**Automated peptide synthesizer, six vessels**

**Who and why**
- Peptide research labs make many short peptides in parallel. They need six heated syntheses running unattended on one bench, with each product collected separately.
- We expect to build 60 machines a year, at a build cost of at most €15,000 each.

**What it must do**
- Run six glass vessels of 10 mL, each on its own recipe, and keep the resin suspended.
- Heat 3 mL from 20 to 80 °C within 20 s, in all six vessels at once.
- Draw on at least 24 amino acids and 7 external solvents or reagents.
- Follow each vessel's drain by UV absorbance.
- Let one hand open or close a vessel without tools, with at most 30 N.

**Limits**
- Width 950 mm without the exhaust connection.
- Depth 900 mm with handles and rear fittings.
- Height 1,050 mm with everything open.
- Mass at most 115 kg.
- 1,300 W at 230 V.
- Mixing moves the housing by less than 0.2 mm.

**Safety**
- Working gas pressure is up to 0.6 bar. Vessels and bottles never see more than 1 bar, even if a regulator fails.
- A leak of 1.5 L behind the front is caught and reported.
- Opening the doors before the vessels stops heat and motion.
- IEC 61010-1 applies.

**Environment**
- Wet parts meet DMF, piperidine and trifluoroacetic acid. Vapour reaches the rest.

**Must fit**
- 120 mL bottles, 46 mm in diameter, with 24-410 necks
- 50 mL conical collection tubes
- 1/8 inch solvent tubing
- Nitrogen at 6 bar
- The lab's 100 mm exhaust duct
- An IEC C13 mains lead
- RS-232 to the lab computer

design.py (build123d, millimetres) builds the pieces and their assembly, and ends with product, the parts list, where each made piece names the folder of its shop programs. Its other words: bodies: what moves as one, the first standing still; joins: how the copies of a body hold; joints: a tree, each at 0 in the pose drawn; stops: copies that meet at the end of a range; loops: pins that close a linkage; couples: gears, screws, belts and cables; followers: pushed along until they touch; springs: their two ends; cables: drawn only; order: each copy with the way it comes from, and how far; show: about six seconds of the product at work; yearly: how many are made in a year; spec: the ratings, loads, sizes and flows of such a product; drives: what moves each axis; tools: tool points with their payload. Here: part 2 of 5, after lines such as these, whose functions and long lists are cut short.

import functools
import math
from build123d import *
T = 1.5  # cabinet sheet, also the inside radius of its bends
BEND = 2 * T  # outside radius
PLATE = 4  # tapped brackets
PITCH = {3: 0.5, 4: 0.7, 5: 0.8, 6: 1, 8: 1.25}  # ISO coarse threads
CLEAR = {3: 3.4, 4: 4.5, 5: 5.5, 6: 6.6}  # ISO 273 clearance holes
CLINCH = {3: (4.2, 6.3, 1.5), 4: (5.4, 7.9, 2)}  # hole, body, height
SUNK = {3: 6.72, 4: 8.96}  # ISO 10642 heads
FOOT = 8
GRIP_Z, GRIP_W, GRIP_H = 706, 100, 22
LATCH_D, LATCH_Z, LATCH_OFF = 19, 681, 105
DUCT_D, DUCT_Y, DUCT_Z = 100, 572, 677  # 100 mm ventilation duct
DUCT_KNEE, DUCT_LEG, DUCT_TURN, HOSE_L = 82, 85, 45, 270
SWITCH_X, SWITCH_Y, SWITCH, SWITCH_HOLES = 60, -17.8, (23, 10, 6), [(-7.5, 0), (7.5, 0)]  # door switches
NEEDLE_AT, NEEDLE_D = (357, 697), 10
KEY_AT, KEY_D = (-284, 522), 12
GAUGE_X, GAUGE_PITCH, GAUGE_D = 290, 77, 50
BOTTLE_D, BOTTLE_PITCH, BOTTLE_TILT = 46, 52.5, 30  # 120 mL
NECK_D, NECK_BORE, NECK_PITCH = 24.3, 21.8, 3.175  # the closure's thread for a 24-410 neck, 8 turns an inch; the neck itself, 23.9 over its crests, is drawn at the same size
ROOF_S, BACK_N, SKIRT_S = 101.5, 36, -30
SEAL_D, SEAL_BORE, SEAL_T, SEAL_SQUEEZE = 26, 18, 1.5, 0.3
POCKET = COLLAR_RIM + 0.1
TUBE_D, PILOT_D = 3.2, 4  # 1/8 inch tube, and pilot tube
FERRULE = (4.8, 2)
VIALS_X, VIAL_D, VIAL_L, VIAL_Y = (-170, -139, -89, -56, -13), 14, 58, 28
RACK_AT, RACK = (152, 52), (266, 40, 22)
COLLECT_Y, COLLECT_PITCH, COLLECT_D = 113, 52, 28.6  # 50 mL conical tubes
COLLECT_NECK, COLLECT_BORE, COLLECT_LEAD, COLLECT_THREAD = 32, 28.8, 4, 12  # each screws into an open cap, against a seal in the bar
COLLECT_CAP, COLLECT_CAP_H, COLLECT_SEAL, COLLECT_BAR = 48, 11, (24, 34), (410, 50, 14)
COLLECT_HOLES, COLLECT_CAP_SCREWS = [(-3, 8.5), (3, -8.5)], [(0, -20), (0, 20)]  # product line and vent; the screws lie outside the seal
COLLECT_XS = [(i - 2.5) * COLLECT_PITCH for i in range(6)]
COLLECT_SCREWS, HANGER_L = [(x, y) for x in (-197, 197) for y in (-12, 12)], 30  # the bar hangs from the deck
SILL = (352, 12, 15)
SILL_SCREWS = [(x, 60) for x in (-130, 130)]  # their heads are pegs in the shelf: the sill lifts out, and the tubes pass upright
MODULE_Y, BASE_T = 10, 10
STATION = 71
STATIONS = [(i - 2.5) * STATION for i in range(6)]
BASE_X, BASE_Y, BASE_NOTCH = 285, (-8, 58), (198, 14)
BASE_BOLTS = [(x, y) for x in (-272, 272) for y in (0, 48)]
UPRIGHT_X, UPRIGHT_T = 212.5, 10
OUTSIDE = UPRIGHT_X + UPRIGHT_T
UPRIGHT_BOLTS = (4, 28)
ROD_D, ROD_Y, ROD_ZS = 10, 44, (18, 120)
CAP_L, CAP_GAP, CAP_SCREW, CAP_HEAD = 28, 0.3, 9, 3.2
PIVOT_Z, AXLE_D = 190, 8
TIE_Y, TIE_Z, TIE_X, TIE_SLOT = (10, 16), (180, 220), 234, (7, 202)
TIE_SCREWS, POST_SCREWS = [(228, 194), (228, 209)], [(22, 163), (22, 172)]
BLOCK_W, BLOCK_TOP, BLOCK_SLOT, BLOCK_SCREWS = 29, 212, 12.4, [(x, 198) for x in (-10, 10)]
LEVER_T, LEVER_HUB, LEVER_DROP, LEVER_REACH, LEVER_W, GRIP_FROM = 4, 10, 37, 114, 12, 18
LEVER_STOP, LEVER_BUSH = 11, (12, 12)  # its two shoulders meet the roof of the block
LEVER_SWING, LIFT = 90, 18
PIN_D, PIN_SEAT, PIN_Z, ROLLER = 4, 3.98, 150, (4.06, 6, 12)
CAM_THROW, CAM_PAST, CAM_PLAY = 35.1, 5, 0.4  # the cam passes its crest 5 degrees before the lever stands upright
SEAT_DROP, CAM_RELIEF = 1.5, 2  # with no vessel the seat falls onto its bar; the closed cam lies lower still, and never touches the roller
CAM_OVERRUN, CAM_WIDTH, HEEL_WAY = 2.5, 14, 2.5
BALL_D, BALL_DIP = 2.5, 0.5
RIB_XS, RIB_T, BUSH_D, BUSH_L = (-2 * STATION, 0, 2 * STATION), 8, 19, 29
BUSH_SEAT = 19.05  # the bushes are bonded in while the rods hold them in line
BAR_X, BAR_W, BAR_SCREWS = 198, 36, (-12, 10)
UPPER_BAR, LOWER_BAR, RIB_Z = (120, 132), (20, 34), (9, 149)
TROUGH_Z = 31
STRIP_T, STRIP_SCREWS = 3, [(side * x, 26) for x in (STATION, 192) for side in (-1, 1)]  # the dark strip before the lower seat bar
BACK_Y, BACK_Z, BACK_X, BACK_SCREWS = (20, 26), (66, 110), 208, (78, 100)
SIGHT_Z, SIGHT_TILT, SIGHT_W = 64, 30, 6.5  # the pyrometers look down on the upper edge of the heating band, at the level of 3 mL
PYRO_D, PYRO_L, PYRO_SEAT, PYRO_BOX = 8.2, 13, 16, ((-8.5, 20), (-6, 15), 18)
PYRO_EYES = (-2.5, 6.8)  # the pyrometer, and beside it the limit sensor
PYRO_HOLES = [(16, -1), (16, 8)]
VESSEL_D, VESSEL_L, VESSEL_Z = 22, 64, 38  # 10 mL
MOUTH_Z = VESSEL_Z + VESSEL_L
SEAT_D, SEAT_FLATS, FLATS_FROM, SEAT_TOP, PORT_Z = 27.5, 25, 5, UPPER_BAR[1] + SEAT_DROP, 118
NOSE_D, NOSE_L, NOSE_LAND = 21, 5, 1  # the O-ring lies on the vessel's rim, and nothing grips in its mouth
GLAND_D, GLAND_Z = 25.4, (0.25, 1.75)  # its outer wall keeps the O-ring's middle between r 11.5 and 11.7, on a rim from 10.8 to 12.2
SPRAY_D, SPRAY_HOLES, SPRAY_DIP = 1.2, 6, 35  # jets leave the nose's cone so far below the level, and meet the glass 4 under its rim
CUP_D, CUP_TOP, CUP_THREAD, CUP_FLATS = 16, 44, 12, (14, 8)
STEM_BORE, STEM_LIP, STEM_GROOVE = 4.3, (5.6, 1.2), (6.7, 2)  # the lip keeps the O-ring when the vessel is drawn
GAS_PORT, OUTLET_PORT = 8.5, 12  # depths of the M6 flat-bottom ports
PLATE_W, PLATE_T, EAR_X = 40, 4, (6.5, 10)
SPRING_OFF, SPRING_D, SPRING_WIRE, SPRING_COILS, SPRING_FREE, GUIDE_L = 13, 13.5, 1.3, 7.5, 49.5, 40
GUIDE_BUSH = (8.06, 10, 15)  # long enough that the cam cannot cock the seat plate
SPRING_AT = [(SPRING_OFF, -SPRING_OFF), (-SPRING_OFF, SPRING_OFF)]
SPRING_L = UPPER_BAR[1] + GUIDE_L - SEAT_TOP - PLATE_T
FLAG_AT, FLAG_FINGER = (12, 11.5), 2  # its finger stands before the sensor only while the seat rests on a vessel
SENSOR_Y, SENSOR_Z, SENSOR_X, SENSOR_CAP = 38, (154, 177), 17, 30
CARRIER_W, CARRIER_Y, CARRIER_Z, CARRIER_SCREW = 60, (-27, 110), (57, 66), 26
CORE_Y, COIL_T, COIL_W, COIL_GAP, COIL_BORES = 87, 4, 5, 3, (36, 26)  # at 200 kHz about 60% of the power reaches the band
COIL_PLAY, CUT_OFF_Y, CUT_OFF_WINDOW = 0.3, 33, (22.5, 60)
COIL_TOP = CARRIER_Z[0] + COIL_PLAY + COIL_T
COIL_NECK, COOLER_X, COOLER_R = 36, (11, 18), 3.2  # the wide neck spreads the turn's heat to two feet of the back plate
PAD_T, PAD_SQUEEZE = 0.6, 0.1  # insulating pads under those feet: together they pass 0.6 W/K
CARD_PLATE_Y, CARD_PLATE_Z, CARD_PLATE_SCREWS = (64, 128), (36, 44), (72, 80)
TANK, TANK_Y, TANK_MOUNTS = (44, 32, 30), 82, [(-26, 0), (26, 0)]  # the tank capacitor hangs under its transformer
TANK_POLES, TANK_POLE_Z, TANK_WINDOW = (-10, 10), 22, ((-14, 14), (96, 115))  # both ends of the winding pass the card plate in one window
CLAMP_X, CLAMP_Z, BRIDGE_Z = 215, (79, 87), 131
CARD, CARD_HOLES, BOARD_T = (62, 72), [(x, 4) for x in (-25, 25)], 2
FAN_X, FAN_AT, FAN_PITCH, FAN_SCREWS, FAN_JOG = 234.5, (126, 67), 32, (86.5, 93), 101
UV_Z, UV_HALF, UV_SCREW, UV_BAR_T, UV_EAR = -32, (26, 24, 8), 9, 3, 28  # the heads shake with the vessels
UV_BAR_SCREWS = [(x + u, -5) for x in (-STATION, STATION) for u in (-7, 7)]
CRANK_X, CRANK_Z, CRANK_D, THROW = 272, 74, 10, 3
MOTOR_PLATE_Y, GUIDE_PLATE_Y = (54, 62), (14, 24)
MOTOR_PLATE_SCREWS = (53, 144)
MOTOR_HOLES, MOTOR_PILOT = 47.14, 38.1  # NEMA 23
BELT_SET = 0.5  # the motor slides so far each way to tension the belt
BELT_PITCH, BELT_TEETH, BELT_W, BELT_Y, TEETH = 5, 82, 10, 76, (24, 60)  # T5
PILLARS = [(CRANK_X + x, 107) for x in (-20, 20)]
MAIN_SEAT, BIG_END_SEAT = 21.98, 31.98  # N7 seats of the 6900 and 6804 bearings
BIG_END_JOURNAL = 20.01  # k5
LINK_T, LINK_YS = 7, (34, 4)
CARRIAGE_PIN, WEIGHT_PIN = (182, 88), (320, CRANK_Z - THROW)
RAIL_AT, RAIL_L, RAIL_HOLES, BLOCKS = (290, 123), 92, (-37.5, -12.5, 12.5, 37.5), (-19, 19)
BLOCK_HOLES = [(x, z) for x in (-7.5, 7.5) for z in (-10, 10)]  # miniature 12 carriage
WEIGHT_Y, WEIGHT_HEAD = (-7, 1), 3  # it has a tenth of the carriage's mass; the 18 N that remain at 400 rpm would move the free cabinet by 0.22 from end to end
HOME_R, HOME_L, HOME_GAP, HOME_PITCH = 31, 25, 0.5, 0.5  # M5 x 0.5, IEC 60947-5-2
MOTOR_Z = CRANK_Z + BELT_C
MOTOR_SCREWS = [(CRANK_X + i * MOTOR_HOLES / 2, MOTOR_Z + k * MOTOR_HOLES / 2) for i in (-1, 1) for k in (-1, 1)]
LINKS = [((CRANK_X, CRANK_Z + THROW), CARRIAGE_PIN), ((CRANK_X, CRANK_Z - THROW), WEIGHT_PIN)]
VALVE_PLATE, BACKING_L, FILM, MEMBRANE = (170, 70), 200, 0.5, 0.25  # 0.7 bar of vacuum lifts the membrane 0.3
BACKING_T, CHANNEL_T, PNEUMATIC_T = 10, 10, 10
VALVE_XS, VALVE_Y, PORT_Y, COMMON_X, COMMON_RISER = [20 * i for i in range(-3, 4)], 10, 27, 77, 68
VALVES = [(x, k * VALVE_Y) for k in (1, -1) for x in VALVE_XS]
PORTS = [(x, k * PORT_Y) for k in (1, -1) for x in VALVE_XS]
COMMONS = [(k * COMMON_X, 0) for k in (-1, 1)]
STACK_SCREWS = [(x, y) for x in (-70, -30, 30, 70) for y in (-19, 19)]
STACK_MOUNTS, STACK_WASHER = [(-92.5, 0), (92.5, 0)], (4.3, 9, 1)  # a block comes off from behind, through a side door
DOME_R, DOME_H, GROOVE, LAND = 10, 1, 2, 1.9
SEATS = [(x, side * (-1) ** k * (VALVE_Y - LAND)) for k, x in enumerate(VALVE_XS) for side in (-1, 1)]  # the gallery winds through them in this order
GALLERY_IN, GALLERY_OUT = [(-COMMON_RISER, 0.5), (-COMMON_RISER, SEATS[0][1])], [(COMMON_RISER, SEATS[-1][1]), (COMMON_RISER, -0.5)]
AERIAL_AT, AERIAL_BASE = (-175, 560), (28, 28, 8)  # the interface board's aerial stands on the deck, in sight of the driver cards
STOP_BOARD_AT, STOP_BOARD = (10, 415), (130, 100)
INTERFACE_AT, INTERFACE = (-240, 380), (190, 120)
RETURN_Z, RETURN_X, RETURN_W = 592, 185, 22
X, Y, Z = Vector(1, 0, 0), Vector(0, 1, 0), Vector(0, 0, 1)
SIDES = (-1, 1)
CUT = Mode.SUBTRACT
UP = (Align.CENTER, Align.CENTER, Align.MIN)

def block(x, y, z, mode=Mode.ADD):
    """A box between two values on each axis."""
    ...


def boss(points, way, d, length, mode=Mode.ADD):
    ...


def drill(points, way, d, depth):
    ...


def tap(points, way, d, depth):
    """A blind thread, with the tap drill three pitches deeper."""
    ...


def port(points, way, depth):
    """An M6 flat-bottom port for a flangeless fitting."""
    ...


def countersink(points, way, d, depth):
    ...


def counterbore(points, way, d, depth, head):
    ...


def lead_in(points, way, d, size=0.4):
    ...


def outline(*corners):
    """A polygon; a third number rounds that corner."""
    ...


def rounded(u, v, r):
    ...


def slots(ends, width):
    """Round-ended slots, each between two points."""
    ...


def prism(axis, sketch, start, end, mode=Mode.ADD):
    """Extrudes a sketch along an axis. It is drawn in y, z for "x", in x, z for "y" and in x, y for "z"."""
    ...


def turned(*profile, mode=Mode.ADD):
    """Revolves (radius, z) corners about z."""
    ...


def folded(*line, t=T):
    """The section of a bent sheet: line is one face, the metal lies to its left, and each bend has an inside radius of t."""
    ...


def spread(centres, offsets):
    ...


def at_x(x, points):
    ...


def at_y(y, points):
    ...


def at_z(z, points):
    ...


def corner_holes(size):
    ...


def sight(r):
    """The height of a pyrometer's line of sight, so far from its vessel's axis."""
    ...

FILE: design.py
def make_collection_manifold():
    thick, cups = COLLECT_BAR[2], [(x, 0) for x in COLLECT_XS]
    with BuildPart() as bar:
        Box(*COLLECT_BAR, align=UP)
        drill(at_z(0, cups), Z, COLLECT_SEAL[1] + 0.2, SEAL_T)
        port(at_z(thick, spread(cups, COLLECT_HOLES)), -Z, GAS_PORT)
        drill(at_z(0, spread(cups, COLLECT_HOLES[:1])), Z, TUBE_D, thick)
        drill(at_z(0, spread(cups, COLLECT_HOLES[1:])), Z, 2, thick)
        tap(at_z(0, spread(cups, COLLECT_CAP_SCREWS)), Z, 3, 10.5)
        drill(at_z(0, COLLECT_SCREWS), Z, 4, thick)
    return bar.part


def make_collection_cap():
    """It keeps the seal in the bar, and takes the tube's thread."""
    r, neck = COLLECT_CAP / 2, COLLECT_NECK / 2
    with BuildPart() as cap:
        turned((neck, -COLLECT_CAP_H), (r - 0.5, -COLLECT_CAP_H), (r, 0.5 - COLLECT_CAP_H), (r, 0), (neck, 0))
        drill(at_z(0, COLLECT_CAP_SCREWS), -Z, CLEAR[3], COLLECT_CAP_H)
    return cap.part


def make_sill():
    with BuildPart() as sill:
        Box(*SILL, align=UP)
        tap([(x, 0, 0) for x, _ in SILL_SCREWS], Z, 4, 10)
    return sill.part


def make_vial_rack():
    length, width, height = RACK
    with BuildPart() as rack:
        prism("z", rounded((-length / 2, length / 2), (-width / 2, width / 2), 4), 0, height)
        drill([(26 * (i - 4.5), 0, height) for i in range(10)], -Z, VIAL_D + 1, 16)
    return rack.part


# ================================================================ reactor module: frame and levers
def make_module_base():
    (front, back), (notch, deep) = BASE_Y, BASE_NOTCH
    with BuildPart() as base:
        prism("z", outline((-BASE_X, front), (-notch, front), (-notch, deep, 5.5), (notch, deep, 5.5), (notch, front), (BASE_X, front), (BASE_X, back), (-BASE_X, back)), -BASE_T, 0)
        drill(at_z(0, BASE_BOLTS), -Z, 6, BASE_T)
        counterbore([(side * (UPRIGHT_X + UPRIGHT_T / 2), y, -BASE_T) for side in SIDES for y in UPRIGHT_BOLTS], Z, 5, BASE_T, 5.5)
    return base.part


def upright():
    """The right one, from its inner face; the notch at the back lets the link through."""
    front, back, foot, r = BASE_Y[0], MOTOR_PLATE_Y[0], CARD_PLATE_Z[0], 3.5
    with BuildPart() as post:
        prism("x", outline((front, 0), (86, 0), (86, foot), (back, foot, r), (back, 62), (28, 62, r), (28, 104, r), (ROD_Y, 104), (ROD_Y, 138, r), (back, 138),
                           (back, 150), (SENSOR_Y, 150, r), (SENSOR_Y, SENSOR_Z[1]), (7, SENSOR_Z[1], r), (7, PIVOT_Z + 8), (front, PIVOT_Z + 8)), 0, UPRIGHT_T)
        seats = [(0, ROD_Y, z) for z in ROD_ZS]
        drill(seats, X, ROD_D, UPRIGHT_T)
        drill([(0, 0, PIVOT_Z)], X, AXLE_D, UPRIGHT_T)
        lead_in(seats[:1], X, ROD_D)
        drill([(UPRIGHT_T / 2, ROD_Y, 0)], Z, 4, ROD_ZS[0])  # set screw
        tap([(UPRIGHT_T / 2, ROD_Y, ROD_ZS[1] + side * CAP_SCREW) for side in SIDES], -Y, 3, 7)
        drill([(UPRIGHT_T / 2, front, PIVOT_Z)], Y, 4, -front)  # set screw
        drill(at_x(0, POST_SCREWS), X, 4, UPRIGHT_T)
        tap([(UPRIGHT_T / 2, y, 0) for y in UPRIGHT_BOLTS], Z, 5, 10)
        tap([(UPRIGHT_T / 2, y, foot) for y in CARD_PLATE_SCREWS], -Z, 4, 10)
        tap([(UPRIGHT_T / 2, SENSOR_Y, z) for z in SENSOR_BAR_SCREWS], -Y, 3, 7)
    return post.part


SENSOR_BAR_SCREWS = (SENSOR_Z[0] + 6, SENSOR_Z[1] - 5)
BACK_SIGHT, SIDE_SIGHT = sight(BACK_Y[1]), sight(OUTSIDE - STATIONS[5])
SIDE_PYRO_SCREWS = spread([(0, SIDE_SIGHT)], PYRO_HOLES)


def make_right_upright():
    with BuildPart() as post:
        add(upright())
        tap([(UPRIGHT_T / 2, MOTOR_PLATE_Y[0], z) for z in MOTOR_PLATE_SCREWS], -Y, 5, 10)
        r, (one, two) = SIGHT_W / 2, PYRO_EYES
        prism("x", rounded((one - r, two + r), (sight(UPRIGHT_X - STATIONS[5]) - r - 1, SIDE_SIGHT + r), r), 0, UPRIGHT_T, CUT)  # the sixth pyrometer and limit sensor look through here
        countersink(at_x(0, SIDE_PYRO_SCREWS), X, 3, UPRIGHT_T)
    return post.part


def make_left_upright():
    with BuildPart() as post:
        add(upright())
        mirror(about=Plane.YZ, mode=Mode.REPLACE)
    return post.part


CAP_T = MOTOR_PLATE_Y[0] - ROD_Y


def make_rod_cap():
    """About the rod's axis, which runs along x."""
    with BuildPart() as cap:
        block((-UPRIGHT_T / 2, UPRIGHT_T / 2), (CAP_GAP, CAP_T), (-CAP_L / 2, CAP_L / 2))
        drill([(-UPRIGHT_T / 2, 0, 0)], X, ROD_D, UPRIGHT_T)
        counterbore([(0, CAP_T, side * CAP_SCREW) for side in SIDES], -Y, 3, CAP_T, CAP_HEAD)
    return cap.part


def make_tie_post():
    """Its x runs across the post, so that one piece serves both ends."""
    w = (TIE_X - OUTSIDE) / 2
    with BuildPart() as post:
        block((-w, w), (TIE_Y[1], TIE_Y[1] + 12), (157, TIE_Z[1]))
        drill(at_x(-w, POST_SCREWS), X, CLEAR[4], 2 * w)
        drill([(0, TIE_Y[1], z) for _, z in TIE_SCREWS], Y, 4, 12)
    return post.part


TIE_POST_X = (TIE_X + OUTSIDE) / 2


def make_tie_bar():
    thick, (width, top) = TIE_Y[1] - TIE_Y[0], TIE_SLOT
    with BuildPart() as bar:
        block((-TIE_X, TIE_X), TIE_Y, TIE_Z)
        prism("y", slots([((x, TIE_Z[0] - 5), (x, top - width / 2)) for x in STATIONS], width), *TIE_Y, CUT)  # the cams swing through
        countersink(at_y(TIE_Y[1], spread([(x, 0) for x in STATIONS], BLOCK_SCREWS)), -Y, 4, thick)
        drill([(side * TIE_POST_X, TIE_Y[0], z) for side in SIDES for _, z in TIE_SCREWS], Y, CLEAR[4], thick)
    return bar.part


def make_lever_block():
    low, top, w, back = TIE_Z[0], BLOCK_TOP, BLOCK_W / 2, TIE_Y[0]
    with BuildPart() as body:
        prism("x", outline((-back, low), (back, low), (back, top), (5 - back, top), (-back, top - 5)), -w, w)
        prism("y", rounded((-BLOCK_SLOT / 2, BLOCK_SLOT / 2), (low - 10, PIVOT_Z + LEVER_STOP), (BLOCK_SLOT - LEVER_T) / 2), -back, back, CUT)
        drill([(-w, 0, PIVOT_Z)], X, AXLE_D + 0.1, BLOCK_W)
        drill([(0, 0, top)], -Z, 4, 12)  # ball plunger
        tap(at_y(back, BLOCK_SCREWS), -Y, 4, 7.5)
    return body.part


def cam_point(angle, out=0):
    """A point of the cam's arc, from the pivot with the lever closed: -90 lies below the pivot, 0 behind it."""
    lean = math.radians(180 - CAM_PAST)
    centre = Vector(CAM_THROW * math.cos(lean), CAM_THROW * math.sin(lean))
    way = Vector(math.cos(math.radians(angle)), math.sin(math.radians(angle)))
    radius = (Vector(0, PIN_Z - CAM_RELIEF - PIVOT_Z) - centre).length + out
    along = centre.dot(way)
    return way * (along + math.sqrt(radius**2 - centre.length**2 + along**2))


def cam_window(arc):
    with BuildSketch() as window:
        with BuildLine():
            ThreePointArc(*arc)
            Polyline(arc[2], (arc[0].X, -arc[2].X), arc[0])
        make_face()
        offset(amount=(ROLLER[1] + CAM_PLAY) / 2)
    return window.sketch


def make_lever():
    """About its pivot, closed. Once it is raised 4 degrees, the outer flank of its window takes the roller of the seat plate."""
    upper, lower = LEVER_W / 2 - LEVER_DROP, -LEVER_W / 2 - LEVER_DROP
    arc = [cam_point(a, -CAM_PLAY / 2) for a in (-LEVER_SWING - CAM_OVERRUN, -LEVER_SWING / 2, CAM_OVERRUN)]
    stop = LEVER_STOP
    with BuildPart() as lever:
        with BuildSketch(Plane.YZ.offset(-LEVER_T / 2)):
            Circle(LEVER_HUB)
            with BuildLine(mode=Mode.PRIVATE) as path:
                ThreePointArc(*arc)
            SlotArc(path.wire(), CAM_WIDTH)
            add(outline((-8, -4), (-stop, -6), (-stop, -stop), (1 - GRIP_FROM, -22), (1 - GRIP_FROM, upper, 0.9), (-GRIP_FROM, upper), (-GRIP_FROM, lower), (arc[0].X, lower - 3),
                        *[tuple(p)[:2] for p in arc], (arc[2].X, 7), (stop, stop), (6, stop), (4, 8)))
            add(slots([((-GRIP_FROM, -LEVER_DROP), (LEVER_W / 2 + 1.5 - LEVER_REACH, -LEVER_DROP))], LEVER_W))
            add(cam_window(arc), mode=CUT)
            Circle(LEVER_BUSH[0] / 2, mode=CUT)
            notch = LEVER_HUB - BALL_DIP + BALL_D / 2 + 0.25
            with Locations((0, notch), (-notch, 0)):  # detents, closed and open
                Circle(BALL_D / 2 + 0.25, mode=CUT)
        extrude(amount=LEVER_T)
    return lever.part


def make_sensor_bar():
    with BuildPart() as bar:
        prism("y", rounded((-OUTSIDE, OUTSIDE), SENSOR_Z, 1), SENSOR_Y, SENSOR_Y + PLATE)
        holes = [(side * (UPRIGHT_X + UPRIGHT_T / 2), z) for side in SIDES for z in SENSOR_BAR_SCREWS] + [(x + SENSOR_X, sum(SENSOR_Z) / 2) for x in STATIONS]
        drill(at_y(SENSOR_Y, holes), Y, CLEAR[3], PLATE)
    return bar.part


def make_sensor_cap():
    """It hooks over the sensor bar, and the sensor's screw holds it."""
    back, (low, top) = SENSOR_Y + PLATE + T, SENSOR_Z
    with BuildPart() as cap:
        prism("x", folded((back, low), (back, top + BEND), (SENSOR_Y - 4, top + BEND)), -SENSOR_CAP / 2, SENSOR_CAP / 2)
        prism("y", rounded((-8, 8), (low - 5, low + 5), 1), back - T, back, CUT)
        drill([(0, back, (low + top) / 2)], -Y, CLEAR[3], T)
    return cap.part


# ================================================================ reactor module: carriage
def make_rib():
    (low, top), front, spine, r = RIB_Z, -BAR_W / 2, BACK_Y[1], 3.5
    with BuildPart() as rib:
        prism("x", outline((front, low), (24, low, r), (30, 4), (57.5, 4, 8), (57.5, top - 13, 8), (44, top), (front, top), (front, UPPER_BAR[1]), (spine, UPPER_BAR[1], r),
                           (spine, LOWER_BAR[0], r), (front, LOWER_BAR[0])), -RIB_T / 2, RIB_T / 2)
        seats = [(RIB_T / 2, ROD_Y, z) for z in ROD_ZS]
        drill(seats, -X, BUSH_SEAT, RIB_T)
        lead_in(seats, -X, BUSH_SEAT)
        drill([(0, y, top) for y in BAR_SCREWS], -Z, CLEAR[4], top - UPPER_BAR[1])
        drill([(0, y, low) for y in BAR_SCREWS], Z, CLEAR[4], LOWER_BAR[0] - low)
        tap([(0, spine, z) for z in BACK_SCREWS], Y, 4, 8)
    return rib.part


def make_upper_bar():
    low, top = UPPER_BAR
    with BuildPart() as bar:
        block((-BAR_X, BAR_X), (-BAR_W / 2, BAR_W / 2), UPPER_BAR)
        drill([(x, 0, top) for x in STATIONS], -Z, SEAT_D + 0.7, top - low)
        prism("z", slots([((x, 0), (x, BAR_W)) for x in STATIONS], 9), low, top, CUT)  # the seats' fittings rise through these
        drill(at_z(top, spread([(x, 0) for x in STATIONS], SPRING_AT)), -Z, 6, top - low)
        drill([(x, y, top) for x in RIB_XS for y in BAR_SCREWS], -Z, 4, top - low)
    return bar.part


def make_lower_bar():
    low, top = LOWER_BAR
    with BuildPart() as bar:
        block((-BAR_X, BAR_X), (-BAR_W / 2, BAR_W / 2), LOWER_BAR)
        prism("z", rounded((4 - BAR_X, BAR_X - 4), (4 - BAR_W / 2, BAR_W / 2 - 4), 6), TROUGH_Z, top, CUT)  # drip trough
        drill([(x, 0, top) for x in STATIONS], -Z, CUP_THREAD, top - low)
        tap([(x, y, low) for x in RIB_XS for y in BAR_SCREWS], Z, 4, 6.5)
        tap(at_z(low, UV_BAR_SCREWS), Z, 4, 6.5)
        tap(at_y(-BAR_W / 2, STRIP_SCREWS), Y, 3, 6.5)
    return bar.part


STRIP_Y = -BAR_W / 2 - STRIP_T


def make_front_strip():
    with BuildPart() as strip:
        block((-BAR_X, BAR_X), (STRIP_Y, -BAR_W / 2), LOWER_BAR)
        countersink(at_y(STRIP_Y, STRIP_SCREWS), Y, 3, STRIP_T)
    return strip.part


CARRIER_SCREWS = [(x + side * CARRIER_SCREW, sum(BACK_Y) / 2) for x in STATIONS for side in SIDES]
PYRO_SCREWS = [(x - u, BACK_SIGHT + v) for x in STATIONS[:5] for u, v in PYRO_HOLES]


def make_back_plate():
    """At each station two feet reach down to the copper turn, and the sensors look out between them."""
    front, thick, (low, top) = BACK_Y[0], BACK_Y[1] - BACK_Y[0], BACK_Z
    (inner, outer), sole, lintel = COOLER_X, COIL_TOP + PAD_T - PAD_SQUEEZE, BACK_SIGHT + SIGHT_W / 2
    foot = [(inner, lintel, COOLER_R), (inner, sole, 0), (outer, sole, 0), (outer, low, COOLER_R)]
    feet = [(x + side * u, z, r) for x in STATIONS for side in SIDES for u, z, r in foot[::side]]
    with BuildPart() as plate:
        prism("y", outline((-BACK_X, top), (-BACK_X, low), *feet, (BACK_X, low), (BACK_X, top)), *BACK_Y)
        countersink(at_y(front, PYRO_SCREWS), Y, 3, thick)
        countersink([(x, front, z) for x in RIB_XS for z in BACK_SCREWS], Y, 4, thick)
        drill(at_y(front, [CARRIAGE_PIN]), Y, 5, thick)
        tap(at_z(BACK_Z[0], CARRIER_SCREWS), Z, 3, 8)
    return plate.part


SIGHT_LINE = Rot(-SIGHT_TILT, 0, 0)


def make_pyrometer_housing():
    """z = 0 is the face that is screwed on, where the line of sight crosses it; y is up."""
    (left, right), (low, top), depth = PYRO_BOX
    with BuildPart() as housing:
        block((left, right), (low, top), (0, depth))
        with Locations(SIGHT_LINE * Pos(0, 0, PYRO_SEAT)):
            Box(60, 40, 20, align=UP, mode=CUT)
        with Locations([SIGHT_LINE * Pos(x, 0, 0) for x in PYRO_EYES]):
            Cylinder(PYRO_D / 2 + 0.05, 2 * PYRO_SEAT, mode=CUT)
        tap(at_z(0, PYRO_HOLES), Z, 3, 7.5)
    return housing.part


NOSE_TIP = NOSE_D / 2 - (NOSE_L - NOSE_LAND) * math.tan(math.radians(SPRAY_DIP))
NOSE_THREAD, NOSE_BORE_L = 6, NOSE_L + PORT_Z - MOUTH_Z + 1
SPRAY_R = (NOSE_D / 2 + NOSE_TIP) / 2
SPRAY_L = SPRAY_R / math.cos(math.radians(SPRAY_DIP))
SPRAYS = [Rot(0, 0, 360 * k / SPRAY_HOLES) * Pos(SPRAY_R, 0, -(NOSE_L + NOSE_LAND) / 2) * Rot(0, SPRAY_DIP - 90, 0) for k in range(SPRAY_HOLES)]  # z points in


def make_upper_seat():
    """z = 0 is the vessel's rim, on which the gland presses the O-ring. The nose centres the vessel and sprays its wall; a screw closes the bore's end."""
    top, r, nose, wall, flat, (lip, floor) = SEAT_TOP - MOUTH_Z, SEAT_D / 2, NOSE_D / 2, GLAND_D / 2, SEAT_FLATS / 2, GLAND_Z
    with BuildPart() as seat:
        turned((0, -NOSE_L), (NOSE_TIP, -NOSE_L), (nose, -NOSE_LAND), (nose, floor), (wall, floor), (wall, lip), (r, lip), (r, top), (0, top))
        for side in SIDES:  # the flats stop above the gland
            block((side * flat, side * SEAT_D), (-r, r), (FLATS_FROM, top), CUT)
            block((-r, r), (side * flat, side * SEAT_D), (FLATS_FROM, top), CUT)
        drill([(0, 0, -NOSE_L)], Z, 3, NOSE_THREAD)
        drill([(0, 0, -NOSE_L)], Z, 3 - PITCH[3], NOSE_BORE_L)
        with Locations([at * Pos(0, 0, -1) for at in SPRAYS]):
            Cylinder(SPRAY_D / 2, SPRAY_L + 0.5, align=UP, mode=CUT)
        mouth = [(0, flat, PORT_Z - MOUTH_Z)]
        port(mouth, -Y, GAS_PORT)
        drill(mouth, -Y, 1.6, flat)
        tap([(0, 0, top)], -Z, 4, 9)
    return seat.part


def make_lower_seat():
    """z = 0 is the shoulder that seats in the trough."""
    top, tail, r = CUP_TOP - TROUGH_Z, LOWER_BAR[0] - TROUGH_Z, CUP_THREAD / 2
    with BuildPart() as seat:
        turned((0, tail), (r - 0.8, tail), (r, tail + 0.8), (r, -2), (r - 0.8, -2), (r - 0.8, 0), (CUP_D / 2, 0), (CUP_D / 2, top - 1), (CUP_D / 2 - 1, top), (0, top))
        for side in SIDES:  # spanner flats
            block((side * CUP_FLATS[0] / 2, side * CUP_D), (-CUP_D, CUP_D), (top - CUP_FLATS[1], top), CUT)
        drill([(0, 0, top)], -Z, *STEM_LIP)
        drill([(0, 0, top - STEM_LIP[1])], -Z, *STEM_GROOVE)
        drill([(0, 0, top)], -Z, STEM_BORE, CUP_TOP - VESSEL_Z)
        drill([(0, 0, top)], -Z, 2, top - tail)
        port([(0, 0, tail)], Z, OUTLET_PORT)
    return seat.part


def make_seat_plate():
    w, pin = PLATE_W / 2, PIN_Z - SEAT_TOP
    with BuildPart() as plate:
        prism("z", outline((-w, 12 - w), (12 - w, -w), (w, -w, 4), (w, w, 2), (-w, w, 4)), 0, PLATE_T)
        for side in SIDES:  # the ears stand wide, so that the roller passes through the lever as the carriage shakes
            block((side * EAR_X[0], side * EAR_X[1]), (-4, 4), (PLATE_T, pin + 4))
        prism("z", slots([((0, -12), (0, -PLATE_W))], 2 * EAR_X[0]), PLATE_T - HEEL_WAY, PLATE_T, CUT)  # the cam's heel swings through here
        drill([(-w, 0, pin)], X, PIN_SEAT, PLATE_W)
        drill(at_z(0, SPRING_AT), Z, GUIDE_BUSH[1], PLATE_T)
        drill(at_z(0, [FLAG_AT]), Z, 3, PLATE_T)
        countersink([(0, 0, PLATE_T)], -Z, 4, PLATE_T)
    return plate.part


def make_flag():
    finger = sum(SENSOR_Z) / 2 - SEAT_TOP - PLATE_T
    with BuildPart() as flag:
        prism("x", folded((-5, 0), (9, 0), (9, finger + FLAG_FINGER / 2), t=1), -5, 11)
        prism("y", rounded((-1, 20), (7, finger - FLAG_FINGER / 2), 1.5), 7, 10, CUT)
        drill([(0, 0, 0)], Z, CLEAR[3], 1)
    return flag.part


def make_spring():
    with BuildPart() as spring:
        Cylinder(SPRING_D / 2, SPRING_L, align=UP)
        Cylinder(SPRING_D / 2 - SPRING_WIRE, SPRING_L, align=UP, mode=CUT)
    return spring.part


def coil_shape(grow):
    """One closed turn: round the vessel at one end, round the transformer's post at the other."""
    with BuildSketch() as shape:
        for y, bore in zip((0, CORE_Y), COIL_BORES):
            with Locations((0, y)):
                Circle(bore / 2 + COIL_W + grow)
        with Locations((0, CORE_Y / 2)):
            Rectangle(COIL_NECK + 2 * grow, CORE_Y)
        for y, bore in zip((0, CORE_Y), COIL_BORES):
            with Locations((0, y)):
                Circle(bore / 2 - (grow if y else 4 * grow), mode=CUT)
    return shape.sketch


def make_coil():
    with BuildPart() as coil:
        prism("z", coil_shape(0), 0, COIL_T)
        block((-COIL_GAP / 2, COIL_GAP / 2), (0, CORE_Y), (0, COIL_T), CUT)
    return coil.part


def make_coil_carrier():
    w, (front, back), thick = CARRIER_W / 2, CARRIER_Y, CARRIER_Z[1] - CARRIER_Z[0]
    with BuildPart() as carrier:
        prism("z", outline((-w, front + 9), (9 - w, front), (w - 9, front), (w, front + 9), (w, back, 6), (-w, back, 6)), 0, thick)
        drill([(0, 0, 0)], Z, COIL_BORES[0], thick)
        drill([(0, 0, thick)], -Z, 41, 3)
        drill([(0, CORE_Y, 0)], Z, 23, thick)
        prism("z", coil_shape(COIL_PLAY), 0, COIL_T + COIL_PLAY, CUT)
        prism("z", rounded((-6, 6), CUT_OFF_WINDOW, 2.5), 0, thick, CUT)  # the thermal cut-off lies on the bare copper
        for side in SIDES:  # ways for the back plate's feet
            prism("z", rounded((side * (COOLER_X[0] - 1.5), side * (COOLER_X[1] + 4.5)), (BACK_Y[0] - 1.5, BACK_Y[1] + 1.5), 2.5), 0, thick, CUT)
        drill([(side * CARRIER_SCREW, sum(BACK_Y) / 2, 0) for side in SIDES], Z, CLEAR[3], thick)
    return carrier.part

# ================================================================ reactor module: shaker drive
def make_motor_plate():
    front, back = MOTOR_PLATE_Y
    thick, crank = back - front, [(CRANK_X, front, CRANK_Z)]
    with BuildPart() as plate:
        prism("y", outline((UPRIGHT_X, 46), (CRANK_X + 40, 46, 4), (CRANK_X + 40, 120), (CRANK_X + 33, 130, 8), (CRANK_X + 33, MOTOR_Z + 33, 2), (CRANK_X - 33, MOTOR_Z + 33, 2),
                           (CRANK_X - 33, 150, 6), (UPRIGHT_X, 150)), front, back)
        prism("y", slots([((CRANK_X, MOTOR_Z - BELT_SET), (CRANK_X, MOTOR_Z + BELT_SET))], MOTOR_PILOT + 0.1), front, back, CUT)
        drill(at_y(front, MOTOR_SCREWS), Y, 4, thick)
        drill(crank, Y, MAIN_SEAT, 6)
        drill(crank, Y, 19, thick)
        lead_in(crank, Y, MAIN_SEAT)
        drill(at_y(front, PILLARS), Y, 8, 3.5)
        countersink(at_y(back, PILLARS), -Y, 4, thick)
        drill([(UPRIGHT_X + UPRIGHT_T / 2, front, z) for z in MOTOR_PLATE_SCREWS], Y, CLEAR[5], thick)
        drill([(CRANK_X + HOME_R, front, CRANK_Z)], Y, 5, thick)  # home sensor
    return plate.part


def make_guide_plate():
    front, back = GUIDE_PLATE_Y
    thick, crank, (x, z) = back - front, [(CRANK_X, back, CRANK_Z)], RAIL_AT
    with BuildPart() as plate:
        prism("y", outline((x - RAIL_L / 2, 54, 4), (CRANK_X + 24, 54, 4), (CRANK_X + 24, 92, 6), (x + RAIL_L / 2, 108), (x + RAIL_L / 2, z + 14), (x - RAIL_L / 2, z + 14)), front, back)
        drill(crank, -Y, MAIN_SEAT, 6)
        drill(crank, -Y, 19, thick)
        lead_in(crank, -Y, MAIN_SEAT)
        drill(at_y(back, PILLARS), -Y, 8, 3.5)
        countersink(at_y(front, PILLARS), Y, 4, thick)
        drill([(x + u, front, z) for u in RAIL_HOLES], Y, 3, thick)
    return plate.part


PILLAR_L = MOTOR_PLATE_Y[0] - GUIDE_PLATE_Y[1]


def make_pillar():
    r = 3.99
    with BuildPart() as pillar:
        turned((0, -3), (r - 0.4, -3), (r, -2.6), (r, 0), (7, 0), (7, PILLAR_L), (r, PILLAR_L), (r, PILLAR_L + 2.6), (r - 0.4, PILLAR_L + 3), (0, PILLAR_L + 3))
        tap([(0, 0, -3)], Z, 4, 13)
        tap([(0, 0, PILLAR_L + 3)], -Z, 4, 13)
    return pillar.part


ECCENTRIC_HUB, CRANK_FLAT = 9, 4.4
CRANK_ENDS = (LINK_YS[1] - ECCENTRIC_HUB, BELT_Y + 15)
CRANK_FLATS = [(LINK_YS[0] - ECCENTRIC_HUB / 2, 1), (LINK_YS[1] - ECCENTRIC_HUB / 2, -1), (BELT_Y + 10.5, 1)]  # where, and on which side


def make_crank_shaft():
    """Along z, which is the module's y."""
    r, (start, end), collar = CRANK_D / 2 - 0.01, CRANK_ENDS, (LINK_YS[0] + LINK_T, MOTOR_PLATE_Y[0])
    with BuildPart() as shaft:
        turned((0, start), (r - 0.5, start), (r, start + 0.5), (r, collar[0]), (6.5, collar[0]), (6.5, collar[1]), (r, collar[1]), (r, end - 0.5), (r - 0.5, end), (0, end))
        for z, side in CRANK_FLATS:
            block((-r, r), (-side * CRANK_FLAT, -side * (r + 1)), (z - 3, z + 3), CUT)
    return shaft.part


def make_eccentric():
    """About the bearing's axis; the shaft lies toward +y."""
    r = BIG_END_JOURNAL / 2
    with BuildPart() as sleeve:
        turned((0, -ECCENTRIC_HUB), (11.5, -ECCENTRIC_HUB), (11.5, 0), (r, 0), (r, LINK_T - 0.4), (9.6, LINK_T), (0, LINK_T))
        drill([(0, THROW, LINK_T)], -Z, CRANK_D, LINK_T + ECCENTRIC_HUB)
        drill([(0, -12, -ECCENTRIC_HUB / 2)], Y, 4, 13)
    return sleeve.part


def link(length):
    big, small = 21, 14
    with BuildPart() as bar:
        with BuildSketch() as web:
            Circle(big)
            with Locations((length, 0)):
                Circle(small)
            Polygon((0, -11), (length, -6), (length, 6), (0, 11), align=None)
            fillet([v for v in web.vertices() if abs(v.Y) > 1], 6)
        extrude(amount=LINK_T)
        drill([(0, 0, 0)], Z, BIG_END_SEAT, LINK_T)
        drill([(length, 0, 0)], Z, 22, LINK_T)  # damper
        lead_in([(0, 0, LINK_T)], -Z, BIG_END_SEAT)
        lead_in([(length, 0, LINK_T)], -Z, 22)
    return bar.part


def make_carriage_link():
    return link(math.dist(*LINKS[0]))


def make_weight_link():
    return link(math.dist(*LINKS[1]))


WEIGHT_SCREWS = spread([(RAIL_AT[0] + x, RAIL_AT[1]) for x in BLOCKS], BLOCK_HOLES)


def make_counterweight():
    (x, z), (pin, low), (front, back) = RAIL_AT, WEIGHT_PIN, WEIGHT_Y
    with BuildPart() as weight:
        prism("y", outline((x - 43, 92), (pin - 14, 92, 6), (pin - 14, low - 12, 4), (x + 43, low - 12, 4), (x + 43, z + 15), (x - 43, z + 15)), front, back)
        counterbore(at_y(front, WEIGHT_SCREWS), Y, 3, back - front, WEIGHT_HEAD)
        drill(at_y(front, [WEIGHT_PIN]), Y, 5, back - front)
    return weight.part


# ================================================================ reactor module: heaters and UV heads
def make_card_plate():
    (front, back), (low, top) = CARD_PLATE_Y, CARD_PLATE_Z
    with BuildPart() as plate:
        block((-OUTSIDE, OUTSIDE), CARD_PLATE_Y, CARD_PLATE_Z)
        drill([(x, CORE_Y, top) for x in STATIONS], -Z, 4, top - low)
        drill(at_z(top, spread([(x, TANK_Y) for x in STATIONS], TANK_MOUNTS)), -Z, 3, top - low)
        for x in STATIONS:
            prism("z", Pos(x, 0) * rounded(*TANK_WINDOW, 5.5), low, top, CUT)
        drill([(side * (UPRIGHT_X + UPRIGHT_T / 2), y, top) for side in SIDES for y in CARD_PLATE_SCREWS], -Z, CLEAR[4], top - low)
        tap([(x + u, back, low + v) for x in STATIONS for u, v in CARD_HOLES], -Y, 3, 8)
        for side in SIDES:
            tap([(side * OUTSIDE, y, (low + top) / 2) for y in FAN_SCREWS], -side * X, 3, 8)
    return plate.part


def make_core_clamp():
    low, top = CLAMP_Z
    with BuildPart() as bar:
        block((-CLAMP_X, CLAMP_X), (CORE_Y - 19, CORE_Y + 19), CLAMP_Z)
        drill([(x, CORE_Y, top) for x in STATIONS], -Z, CLEAR[4], top - low)
        for side in SIDES:
            tap([(side * CLAMP_X, CORE_Y, (low + top) / 2)], -side * X, 4, 8)
    return bar.part


TIE_MOUNT_X = -9


def make_cable_bridge():
    x = CLAMP_X + T
    with BuildPart() as bridge:
        prism("y", folded((x, CLAMP_Z[0] - 2), (x, BRIDGE_Z), (-x, BRIDGE_Z), (-x, CLAMP_Z[0] - 2)), CORE_Y - 9.5, CORE_Y + 9.5)
        drill([(-x, CORE_Y, sum(CLAMP_Z) / 2)], X, CLEAR[4], 2 * x)
        drill([(u, CORE_Y, BRIDGE_Z) for u in STATIONS], -Z, CLEAR[3], T)
    return bridge.part


FAN_HOLES = spread([FAN_AT], [(i * FAN_PITCH / 2, k * FAN_PITCH / 2) for i in SIDES for k in SIDES])


def make_fan_bracket():
    """Drawn for the right end, with z = 0 through the fan; it is turned over for the left."""
    (y, z), inside = FAN_AT, FAN_X - T
    drop = z - sum(CARD_PLATE_Z) / 2
    with BuildPart() as bracket:
        prism("z", folded((OUTSIDE + T, FAN_SCREWS[0] - 4), (OUTSIDE + T, FAN_JOG), (FAN_X, FAN_JOG), (FAN_X, y + 22)), -drop - 5, drop + 5)
        for side in SIDES:
            block((inside, FAN_X), (FAN_JOG + BEND + 2, y + 22), (side * 22, side * (drop + 5)), CUT)
        drill([(inside, y, 0)], X, 36, T)
        drill([(inside, v, w - z) for v, w in FAN_HOLES], X, CLINCH[3][0], T)
        drill([(OUTSIDE, v, side * drop) for v in FAN_SCREWS for side in SIDES], X, CLEAR[3], T)
    return bracket.part


UV_BAR_Y = (UV_HALF[2], UV_HALF[2] + UV_BAR_T)
UV_SCREWS = [(x + side * UV_SCREW, UV_Z) for x in STATIONS for side in SIDES]


def make_uv_bar():
    """It hangs from the lower seat bar by two ears, and slides down the tubes with all six heads."""
    front, back = UV_BAR_Y
    with BuildPart() as bar:
        prism("y", rounded((-192, 192), (UV_Z - 14, UV_Z + 14), 2), front, back)
        for x in (-STATION, STATION):
            prism("x", folded((back, UV_Z), (back, LOWER_BAR[0]), (-12, LOWER_BAR[0]), t=UV_BAR_T), x - UV_EAR / 2, x + UV_EAR / 2)
        drill(at_z(LOWER_BAR[0], UV_BAR_SCREWS), -Z, CLEAR[4], UV_BAR_T)
        drill([(x, front, UV_Z) for x in STATIONS], Y, 7, UV_BAR_T)
        drill(at_y(front, UV_SCREWS), Y, 3, UV_BAR_T)
    return bar.part


def make_uv_half():
    """Two of these close round the vessel's outlet tube; z = 0 is the face where they meet."""
    w, h, t = UV_HALF
    with BuildPart() as half:
        Box(w, h, t, align=UP)
        block((-TUBE_D / 2, TUBE_D / 2), (-h, h), (0, TUBE_D / 2), CUT)
        drill([(0, 0, t)], -Z, 5.1, t - 2.5)  # the can is potted in
        drill([(0, 0, t)], -Z, 2, t)
        drill([(side * UV_SCREW, 0, 0) for side in SIDES], Z, CLEAR[3], t)
    return half.part


def board(size, holes, centre=(0, 0)):
    with BuildPart() as bare:
        prism("z", Pos(centre) * rounded((-size[0] / 2, size[0] / 2), (-size[1] / 2, size[1] / 2), 0), 0, BOARD_T)
        drill(at_z(0, holes), Z, 3.2, BOARD_T)
    return bare.part


def make_driver_card():
    return board(CARD, CARD_HOLES, (0, CARD[1] / 2))


def make_stop_board():
    return board(STOP_BOARD, corner_holes(STOP_BOARD))


def make_interface_board():
    return board(INTERFACE, corner_holes(INTERFACE))


# ================================================================ valve blocks
def valve_blank(thick, screw, length=VALVE_PLATE[0]):
    with BuildPart() as plate:
        Box(length, VALVE_PLATE[1], thick, align=UP)
        drill(at_z(0, STACK_SCREWS), Z, screw, thick)
    return plate.part


def make_backing_plate():
    with BuildPart() as plate:
        add(valve_blank(BACKING_T, 4, BACKING_L))
        drill(at_z(0, STACK_MOUNTS), Z, CLEAR[4], BACKING_T)
    return plate.part


def make_protective_sheet():
    return valve_blank(FILM, CLEAR[4])


def channel_plate(*galleries, commons=COMMONS):
    """Supply grooves below. Above, a gallery winds through the seats, so that every wash sweeps them; at each only a narrow land parts it from the supply."""
    risers = [(x, math.copysign(VALVE_Y + LAND, y)) for x, y in VALVES] + [(math.copysign(COMMON_RISER, x), y) for x, y in commons]
    with BuildPart() as plate:
        add(valve_blank(CHANNEL_T, CLEAR[4]))
        prism("z", slots(list(zip(risers, PORTS + commons)), GROOVE), 0, GROOVE / 2, CUT)
        prism("z", slots([leg for way in galleries for leg in zip(way, way[1:])], GROOVE), CHANNEL_T - GROOVE / 2, CHANNEL_T, CUT)
        drill(at_z(0, risers + PORTS + commons), Z, 1.5, CHANNEL_T)
    return plate.part


def make_channel_plate():
    return channel_plate(GALLERY_IN + SEATS + GALLERY_OUT)


def make_split_channel_plate():
    """Six valves for the vessels' tops on one gallery, eight for the solvents on the other, which begins at the wash solvent's valve."""
    return channel_plate(GALLERY_IN + SEATS[:6], SEATS[6:] + GALLERY_OUT)


def make_end_channel_plate():
    """For the vessels: its gallery ends at the waste valve."""
    return channel_plate(GALLERY_IN + SEATS, commons=COMMONS[:1])


def make_membrane():
    with BuildPart() as film:
        add(valve_blank(MEMBRANE, CLEAR[4]))
        drill(at_z(0, PORTS + COMMONS), Z, 5, MEMBRANE)
    return film.part


def make_pneumatic_plate():
    """Vacuum draws the membrane into a dome and opens that valve; pressure shuts it. The ferrules seal on the channel plate, so no liquid touches this one."""
    with BuildPart() as plate:
        add(valve_blank(PNEUMATIC_T, CLEAR[4]))
        with Locations(at_z(DOME_H - DOME_R, VALVES)):
            Sphere(DOME_R, rotation=(90, 0, 0), mode=CUT)
        drill(at_z(0, VALVES), Z, 2, PNEUMATIC_T)
        tap(at_z(PNEUMATIC_T, VALVES), -Z, 5, 5)
        drill(at_z(0, PORTS + COMMONS), Z, 6, PNEUMATIC_T)
    return plate.part


# ================================================================ standard parts
def socket(z, across, depth):
    with BuildSketch() as hexagon:
        RegularPolygon(across / 2, 6, major_radius=False)
    prism("z", hexagon.sketch, z, z - depth, CUT)


@functools.cache
def make_screw(name):
    """An ISO 4762 cap, 7380 button, 10642 countersunk or 4026 set screw, by its catalogue name."""
    kind, size = name.split(" M")
    d, length = map(int, size.split("x"))
    r, key = d / 2, {3: 2, 4: 2.5, 5: 3, 6: 4}[d]
    shank = [(0, -length), (r - 0.3, -length), (r, 0.3 - length)]
    with BuildPart() as screw:
        if kind == "ISO4762":
            head = {3: 5.5, 4: 7, 5: 8.5, 6: 10}[d] / 2
            turned(*shank, (r, 0), (head, 0), (head, d), (0, d))
            socket(d, key + 0.5, r)
        elif kind == "ISO7380":
            turned(*shank, (r, 0), (0.95 * d, 0), (0.95 * d, 0.1 * d), (0.75 * d, 0.4 * d), (0.45 * d, 0.55 * d), (0, 0.55 * d))
            socket(0.55 * d, key, 0.35 * d)
        elif kind == "ISO10642":
            turned(*shank, (r, r - SUNK[d] / 2), (SUNK[d] / 2, 0), (0, 0))
            socket(0, key, 0.35 * d)
        else:
            turned(*shank, (r, 0), (0, 0))
            socket(0, r, r)
    return screw.part


@functools.cache
def make_sleeve(bore, d, length):
    """A bush, spacer, washer or bearing ring, standing on z = 0."""
    with BuildPart() as sleeve:
        Cylinder(d / 2, length, align=UP)
        if bore:
            Cylinder(bore / 2, length, align=UP, mode=CUT)
    return sleeve.part


BEARINGS = {"6804": (20, 23.8, 32, 7), "6900": (10, 13.8, 22, 6), "625": (5, 8.5, 16, 5)}  # bore, inner ring, outside, width


def make_inner_ring(size):
    bore, ring, _, width = BEARINGS[size]
    return make_sleeve(bore, ring, width)


def make_outer_ring(size):
    _, ring, d, width = BEARINGS[size]
    return make_sleeve(ring + 0.1, d, width)


@functools.cache
def make_clinch_nut(d):
    hole, body, height = CLINCH[d]
    with BuildPart() as nut:
        turned((d / 2, -0.9), (hole / 2, -0.9), (hole / 2, 0), (body / 2, 0), (body / 2, height), (d / 2, height))
    return nut.part


@functools.cache
def make_shoulder_screw(d, length, thread, tail, head, height):
    with BuildPart() as screw:
        turned((0, -tail), (thread / 2, -tail), (thread / 2, 0), (d / 2, 0), (d / 2, length), (head / 2, length), (head / 2, length + height), (0, length + height))
        socket(length + height, d / 2, height / 2)
    return screw.part


def make_o_ring(bore, cord):
    with BuildPart() as ring:
        Torus((bore + cord) / 2, cord / 2)
    return ring.part


def make_panel_nut(d, across, height, behind=T):
    """Behind a panel whose front is z = 0."""
    with BuildPart() as nut:
        with BuildSketch(Plane.XY.offset(-behind)):
            RegularPolygon(across / 2, 6 if d < 20 else 12, major_radius=False)
            Circle(d / 2, mode=CUT)
        extrude(amount=-height)
    return nut.part


def make_thin_nut():
    """ISO 4035 M5 x 0.5."""
    return make_panel_nut(5, 8, -2.5, 0)


def make_foot():
    with BuildPart() as foot:
        turned((0, -FOOT), (12.6, -FOOT), (15, 0), (0, 0))
    return foot.part


def make_grommet(hole, bore):
    r, lip = hole / 2, (hole - bore) / 2
    with BuildPart() as grommet:
        turned((r - lip, -T - 2), (r, -T - 2), (r + 0.4 * lip, -T), (r, -T), (r, 0), (r + lip, 0), (r + lip, 2), (r - lip, 2))
    return grommet.part


def make_edge_strip():
    """Round the slot in the bulkhead; z = 0 is the sheet's rear face."""
    ends = [((-RETURN_X, 0), (RETURN_X, 0))]
    with BuildPart() as strip:
        for grow, low, top in ((1.2, -T - 1, -T), (0, -T, 0), (5, 0, 1)):
            prism("z", slots(ends, RETURN_W + grow), low, top)
        prism("z", slots(ends, RETURN_W - 2), -T - 1, 1, CUT)
    return strip.part


# ================================================================ bought fittings of the cabinet
def make_grip():
    w, h = GRIP_W / 2 - 0.2, GRIP_H / 2 - 0.2
    with BuildPart() as grip:
        prism("z", rounded((-w - 5, w + 5), (-h - 4, h + 4), 4), 0, 2)
        prism("z", rounded((-w, w), (-h, h), 2), -18, 0)
        prism("x", outline((-h - 0.6, -T), (h + 0.6, -T), (h, -6), (-h, -6)), -20, 20)  # barbs
        prism("z", rounded((1.2 - w, w - 1.2), (1.2 - h, h - 1.2), 1), -16.8, 2, CUT)
    return grip.part


def make_latch():
    with BuildPart() as latch:
        turned((0, -16), (LATCH_D / 2, -16), (LATCH_D / 2, 0), (13, 0), (13, 2), (11, 4), (0, 4))
        block((-1, 1), (-8, 8), (2, 4), CUT)
        drill([(0, 0, -16)], Z, 5, 8)
    return latch.part


def make_latch_tongue():
    with BuildPart() as tongue:
        prism("y", outline((-8, -16), (15, -16), (26, -2 * T), (40, -2 * T), (40, -2 * T - 2), (27, -2 * T - 2), (16, -18), (-8, -18)), -8, 8)
        boss([(0, 0, -16)], Z, 5, 6)
        boss([(0, 0, -18)], -Z, 9, 2.5)
    return tongue.part


def duct_run(r, start=0):
    """Two mitred legs: out along z, then turned toward +x."""
    mitre = Plane(Pos(0, 0, DUCT_KNEE) * Rot(0, DUCT_TURN / 2, 0))
    with BuildPart() as first:
        boss([(0, 0, start)], Z, 2 * r, DUCT_KNEE + 40)
        split(bisect_by=mitre, keep=Keep.BOTTOM)
    with BuildPart() as run:
        with Locations(DUCT_BEND * Pos(0, 0, -40)):
            Cylinder(r, DUCT_LEG + 40, align=UP)
        split(bisect_by=mitre, keep=Keep.TOP)
        add(first.part)
    return run.part


DUCT_BEND = Pos(0, 0, DUCT_KNEE) * Rot(0, DUCT_TURN, 0)


def make_elbow():
    r = DUCT_D / 2
    with BuildPart() as elbow:
        add(duct_run(r + 0.1, 2))
        with Locations(Pos(0, 0, 38), Pos(0, 0, 46), DUCT_BEND * Pos(0, 0, 26)):  # rolled seams
            Torus(r - 0.2, 1.8)
        add(duct_run(r - 0.6), mode=CUT)
    return elbow.part


def make_hose():
    r = DUCT_D / 2 + 0.08
    ribs = [p for z in range(30, HOSE_L - 10, 30) for p in ((r + 1, z - 8), (r + 3.5, z), (r + 1, z + 8))]
    with BuildPart() as hose:
        turned((r, 0), (r + 1, 0), *ribs, (r + 1, HOSE_L), (r, HOSE_L))
    return hose.part


def make_band_clamp(bore):
    with BuildPart() as band:
        add(make_sleeve(bore, bore + 1.6, 9))
        block((bore / 2 + 0.3, bore / 2 + 9), (-10, 10), (0, 9))
        boss([(bore / 2 + 5, 10, 4.5)], Y, 7, 6)
    return band.part


def make_stop_body():
    with BuildPart() as body:
        turned((0, -13), (11, -13), (11, 1), (14.75, 1), (14.75, 11), (9, 12), (9, 20), (0, 20))
    return body.part


def make_stop_head():
    with BuildPart() as head:
        turned((0, 20), (14, 20), (18, 24), (18, 36, 3), (0, 39))
    return head.part


def make_stop_contacts():
    with BuildPart() as contacts:
        block((-15, 15), (-15, 15), (-47, -13))
        block((-1, 1), (-15, 15), (-47, -25), CUT)
    return contacts.part


def make_needle_valve():
    with BuildPart() as valve:
        turned((0, -26), (2.5, -26), (2.5, -18), (NEEDLE_D / 2, -18), (NEEDLE_D / 2, 0), (10, 0), (10, 4), (5, 6), (5, 13), (9, 14), (9, 25, 2), (0, 26))
    return valve.part


def make_key_switch():
    with BuildPart() as switch:
        turned((0, -22), (KEY_D / 2, -22), (KEY_D / 2, 0), (8.5, 0), (8.5, 3), (7, 5), (0, 5))
    return switch.part


def make_key():
    with BuildPart() as key:
        prism("y", outline((-3, 5), (3, 5), (3, 9), (10, 12, 2), (10, 28, 5), (-10, 28, 5), (-10, 12, 2), (-3, 9)), -2, 2)
    return key.part


def make_gauge_case():
    r = GAUGE_D / 2
    with BuildPart() as case:
        turned((0, -27), (2.5, -27), (2.5, -20), (r, -20), (r, 0), (r + 4, 0), (r + 4, 3), (r + 1, 6), (r - 1, 6), (r - 1, 1), (0, 1))
    return case.part


def make_gauge_dial():
    with BuildPart() as dial:
        boss([(0, 0, 1)], Z, GAUGE_D - 2, 2)
        with Locations([Rot(0, 0, 27 * k - 45) * Pos(20, 0, 3) for k in range(11)]):  # scale ticks
            Box(4, 0.8, 0.8, mode=CUT)
        boss([(0, 0, 3)], Z, 1.5, 1.5)
    return dial.part


def make_gauge_pointer():
    with BuildPart() as pointer:
        prism("z", Rot(0, 0, 130) * outline((-7, -1.4), (19, -0.3), (19, 0.3), (-7, 1.4)), 3, 4)
        boss([(0, 0, 3)], Z, 5, 1.5)
        drill([(0, 0, 3)], Z, 1.5, 1.5)
    return pointer.part


def make_bottle():
    r, neck, top = BOTTLE_D / 2, NECK_D / 2, ROOF_S + POCKET + SEAL_SQUEEZE
    with BuildPart() as bottle:
        turned((0, 0), (r, 0, 6), (r, 73, 12), (neck, 82, 3), (neck, top), (neck - 2, top), (neck - 2, 81), (r - 1, 72.4, 11), (r - 1, 1, 5), (0, 1))
    return bottle.part


def make_collection_tube():
    r, neck = COLLECT_D / 2, COLLECT_NECK / 2
    with BuildPart() as tube:
        turned((0, -102), (2.5, -102), (r, -85), (r, -1), (neck, 0), (neck, COLLECT_THREAD), (r - 1, COLLECT_THREAD), (r - 1, -84.7), (2, -101), (0, -101))
    return tube.part


def make_hanger():
    with BuildPart() as hanger:
        add(make_panel_nut(4, 7, -HANGER_L, 0))
        boss([(0, 0, -8)], Z, 4, HANGER_L - 2)
    return hanger.part


def make_door_switch():
    with BuildPart() as switch:
        Box(*SWITCH, align=UP)
        drill(at_z(0, SWITCH_HOLES), Z, CLEAR[3], SWITCH[2])
    return switch.part


def make_vial():
    r = VIAL_D / 2
    with BuildPart() as vial:
        turned((0, 0), (r, 0, r - 1), (r, VIAL_L), (r - 1, VIAL_L), (r - 1, 1, r - 2), (0, 1))
    return vial.part


# ================================================================ bought parts of the module
def make_vessel():
    """Flared mouth, fused-in frit and outlet stem; the heating band is fired on from 15 to 25 above the tip."""
    r = VESSEL_D / 2
    with BuildPart() as vessel:
        turned((0.9, 0), (2.1, 0, 0.6), (2.1, 6.5), (8, 10.2, 2), (8, 15), (r, 18, 3), (r, 55), (r + 1.2, VESSEL_L), (r - 0.2, VESSEL_L), (r - 1.4, 55), (r - 1.4, 18.6), (6.6, 15.6),
               (6.6, 13.4), (0, 13.4), (0, 10.8), (6.4, 10.8), (0.9, 7.2))
        drill([(0, 0, 10)] + [(3 * math.cos(k * math.pi / 2), 3 * math.sin(k * math.pi / 2), 10) for k in range(4)], Z, 1, 4)  # pores of the frit
    return vessel.part


def make_lever_grip():
    """A dipped vinyl sleeve, about the lever's pivot."""
    tip = LEVER_W / 2 + 1.5 - LEVER_REACH
    with BuildPart() as grip:
        prism("x", slots([((0, -LEVER_DROP), (tip, -LEVER_DROP))], LEVER_W + 3), -LEVER_T / 2 - 1.6, LEVER_T / 2 + 1.6)
        fillet(grip.edges().filter_by(Axis.X, reverse=True), 2.4)
        prism("x", slots([((0, -LEVER_DROP), (tip, -LEVER_DROP))], LEVER_W), -LEVER_T / 2, LEVER_T / 2, CUT)
        block((-5, 5), (-GRIP_FROM, 20), (-60, 0), CUT)
    return grip.part


def make_plunger():
    with BuildPart() as body:
        Cylinder(2, 9, align=UP)
        drill([(0, 0, 0)], Z, BALL_D + 0.05, 3)
        block((-0.3, 0.3), (-2, 2), (8.3, 9), CUT)
    return body.part


def make_ball():
    with BuildPart() as ball:
        Sphere(BALL_D / 2)
    return ball.part


def ground_rod(d, length):
    with BuildPart() as rod:
        Cylinder(d / 2, length)
        chamfer(rod.edges().filter_by(GeomType.CIRCLE), 0.5)
    return rod.part


def make_guide_rod():
    return ground_rod(ROD_D - 0.01, 2 * OUTSIDE)


def make_lever_axle():
    return ground_rod(AXLE_D - 0.04, 2 * OUTSIDE)


FITTING_L, FITTING_THREAD = 20, 13


def make_tube_fitting():
    """z = 0 is the ferrule's face, which seals on the port's floor."""
    r, low, bore = FERRULE[0] / 2, FERRULE[1], TUBE_D / 2
    with BuildPart() as fitting:
        turned((bore, 0), (r, 0), (r, low), (3, low), (3, FITTING_THREAD), (4, FITTING_THREAD), (4, FITTING_L), (bore, FITTING_L))
    return fitting.part


def make_nose_screw():
    with BuildPart() as screw:
        turned((0, -5), (1.5, -5), (1.5, 0), (2.75, 0), (2.75, 2), (0, 2))
        block((-0.4, 0.4), (-3, 3), (1.1, 2), CUT)
    return screw.part


def make_push_in_fitting():  # body and collar are one piece
    with BuildPart() as fitting:
        turned((1.25, -4), (2.5, -4), (2.5, 0), (4.9, 0), (4.9, 14.5), (4, 14.5), (4, 16.7), (2.1, 16.7), (2.1, 1.7), (1.25, 1.7))
        add(make_panel_nut(5, 10, -4, 0))
    return fitting.part


def unit(size, holes, d, depth=6):
    """The case of a bought unit, with tapped holes in its base at z = 0."""
    with BuildPart() as case:
        Box(*size, align=UP)
        if holes:
            drill(at_z(0, holes), Z, d, depth)
    return case.part


def make_aerial():
    with BuildPart() as aerial:
        Box(*AERIAL_BASE, align=UP)
        boss([(0, 0, AERIAL_BASE[2])], Z, 8, 45)
    return aerial.part


def make_pyrometer():
    """A thermopile with its lens tube; z = 0 is the front of its flange."""
    with BuildPart() as head:
        turned((0, 1 - PYRO_L), (2.5, 1 - PYRO_L), (2.5, -PYRO_L), (PYRO_D / 2, -PYRO_L), (PYRO_D / 2, 0), (4.6, 0), (4.6, 1), (0, 1))
    return head.part


def make_lamp():
    """An emitter or detector in a 5 mm can."""
    with BuildPart() as can:
        turned((0, 2.5), (2.5, 2.5, 1), (2.5, UV_HALF[2]), (2.9, UV_HALF[2]), (2.9, UV_HALF[2] + 1), (0, UV_HALF[2] + 1))
    return can.part


def make_core_cap():
    post = CLAMP_Z[0] - CARD_PLATE_Z[1] - 22
    with BuildPart() as cap:
        turned((2.25, 0), (7, 0), (7, post), (20, post), (20, post + 11), (2.25, post + 11))
    return cap.part
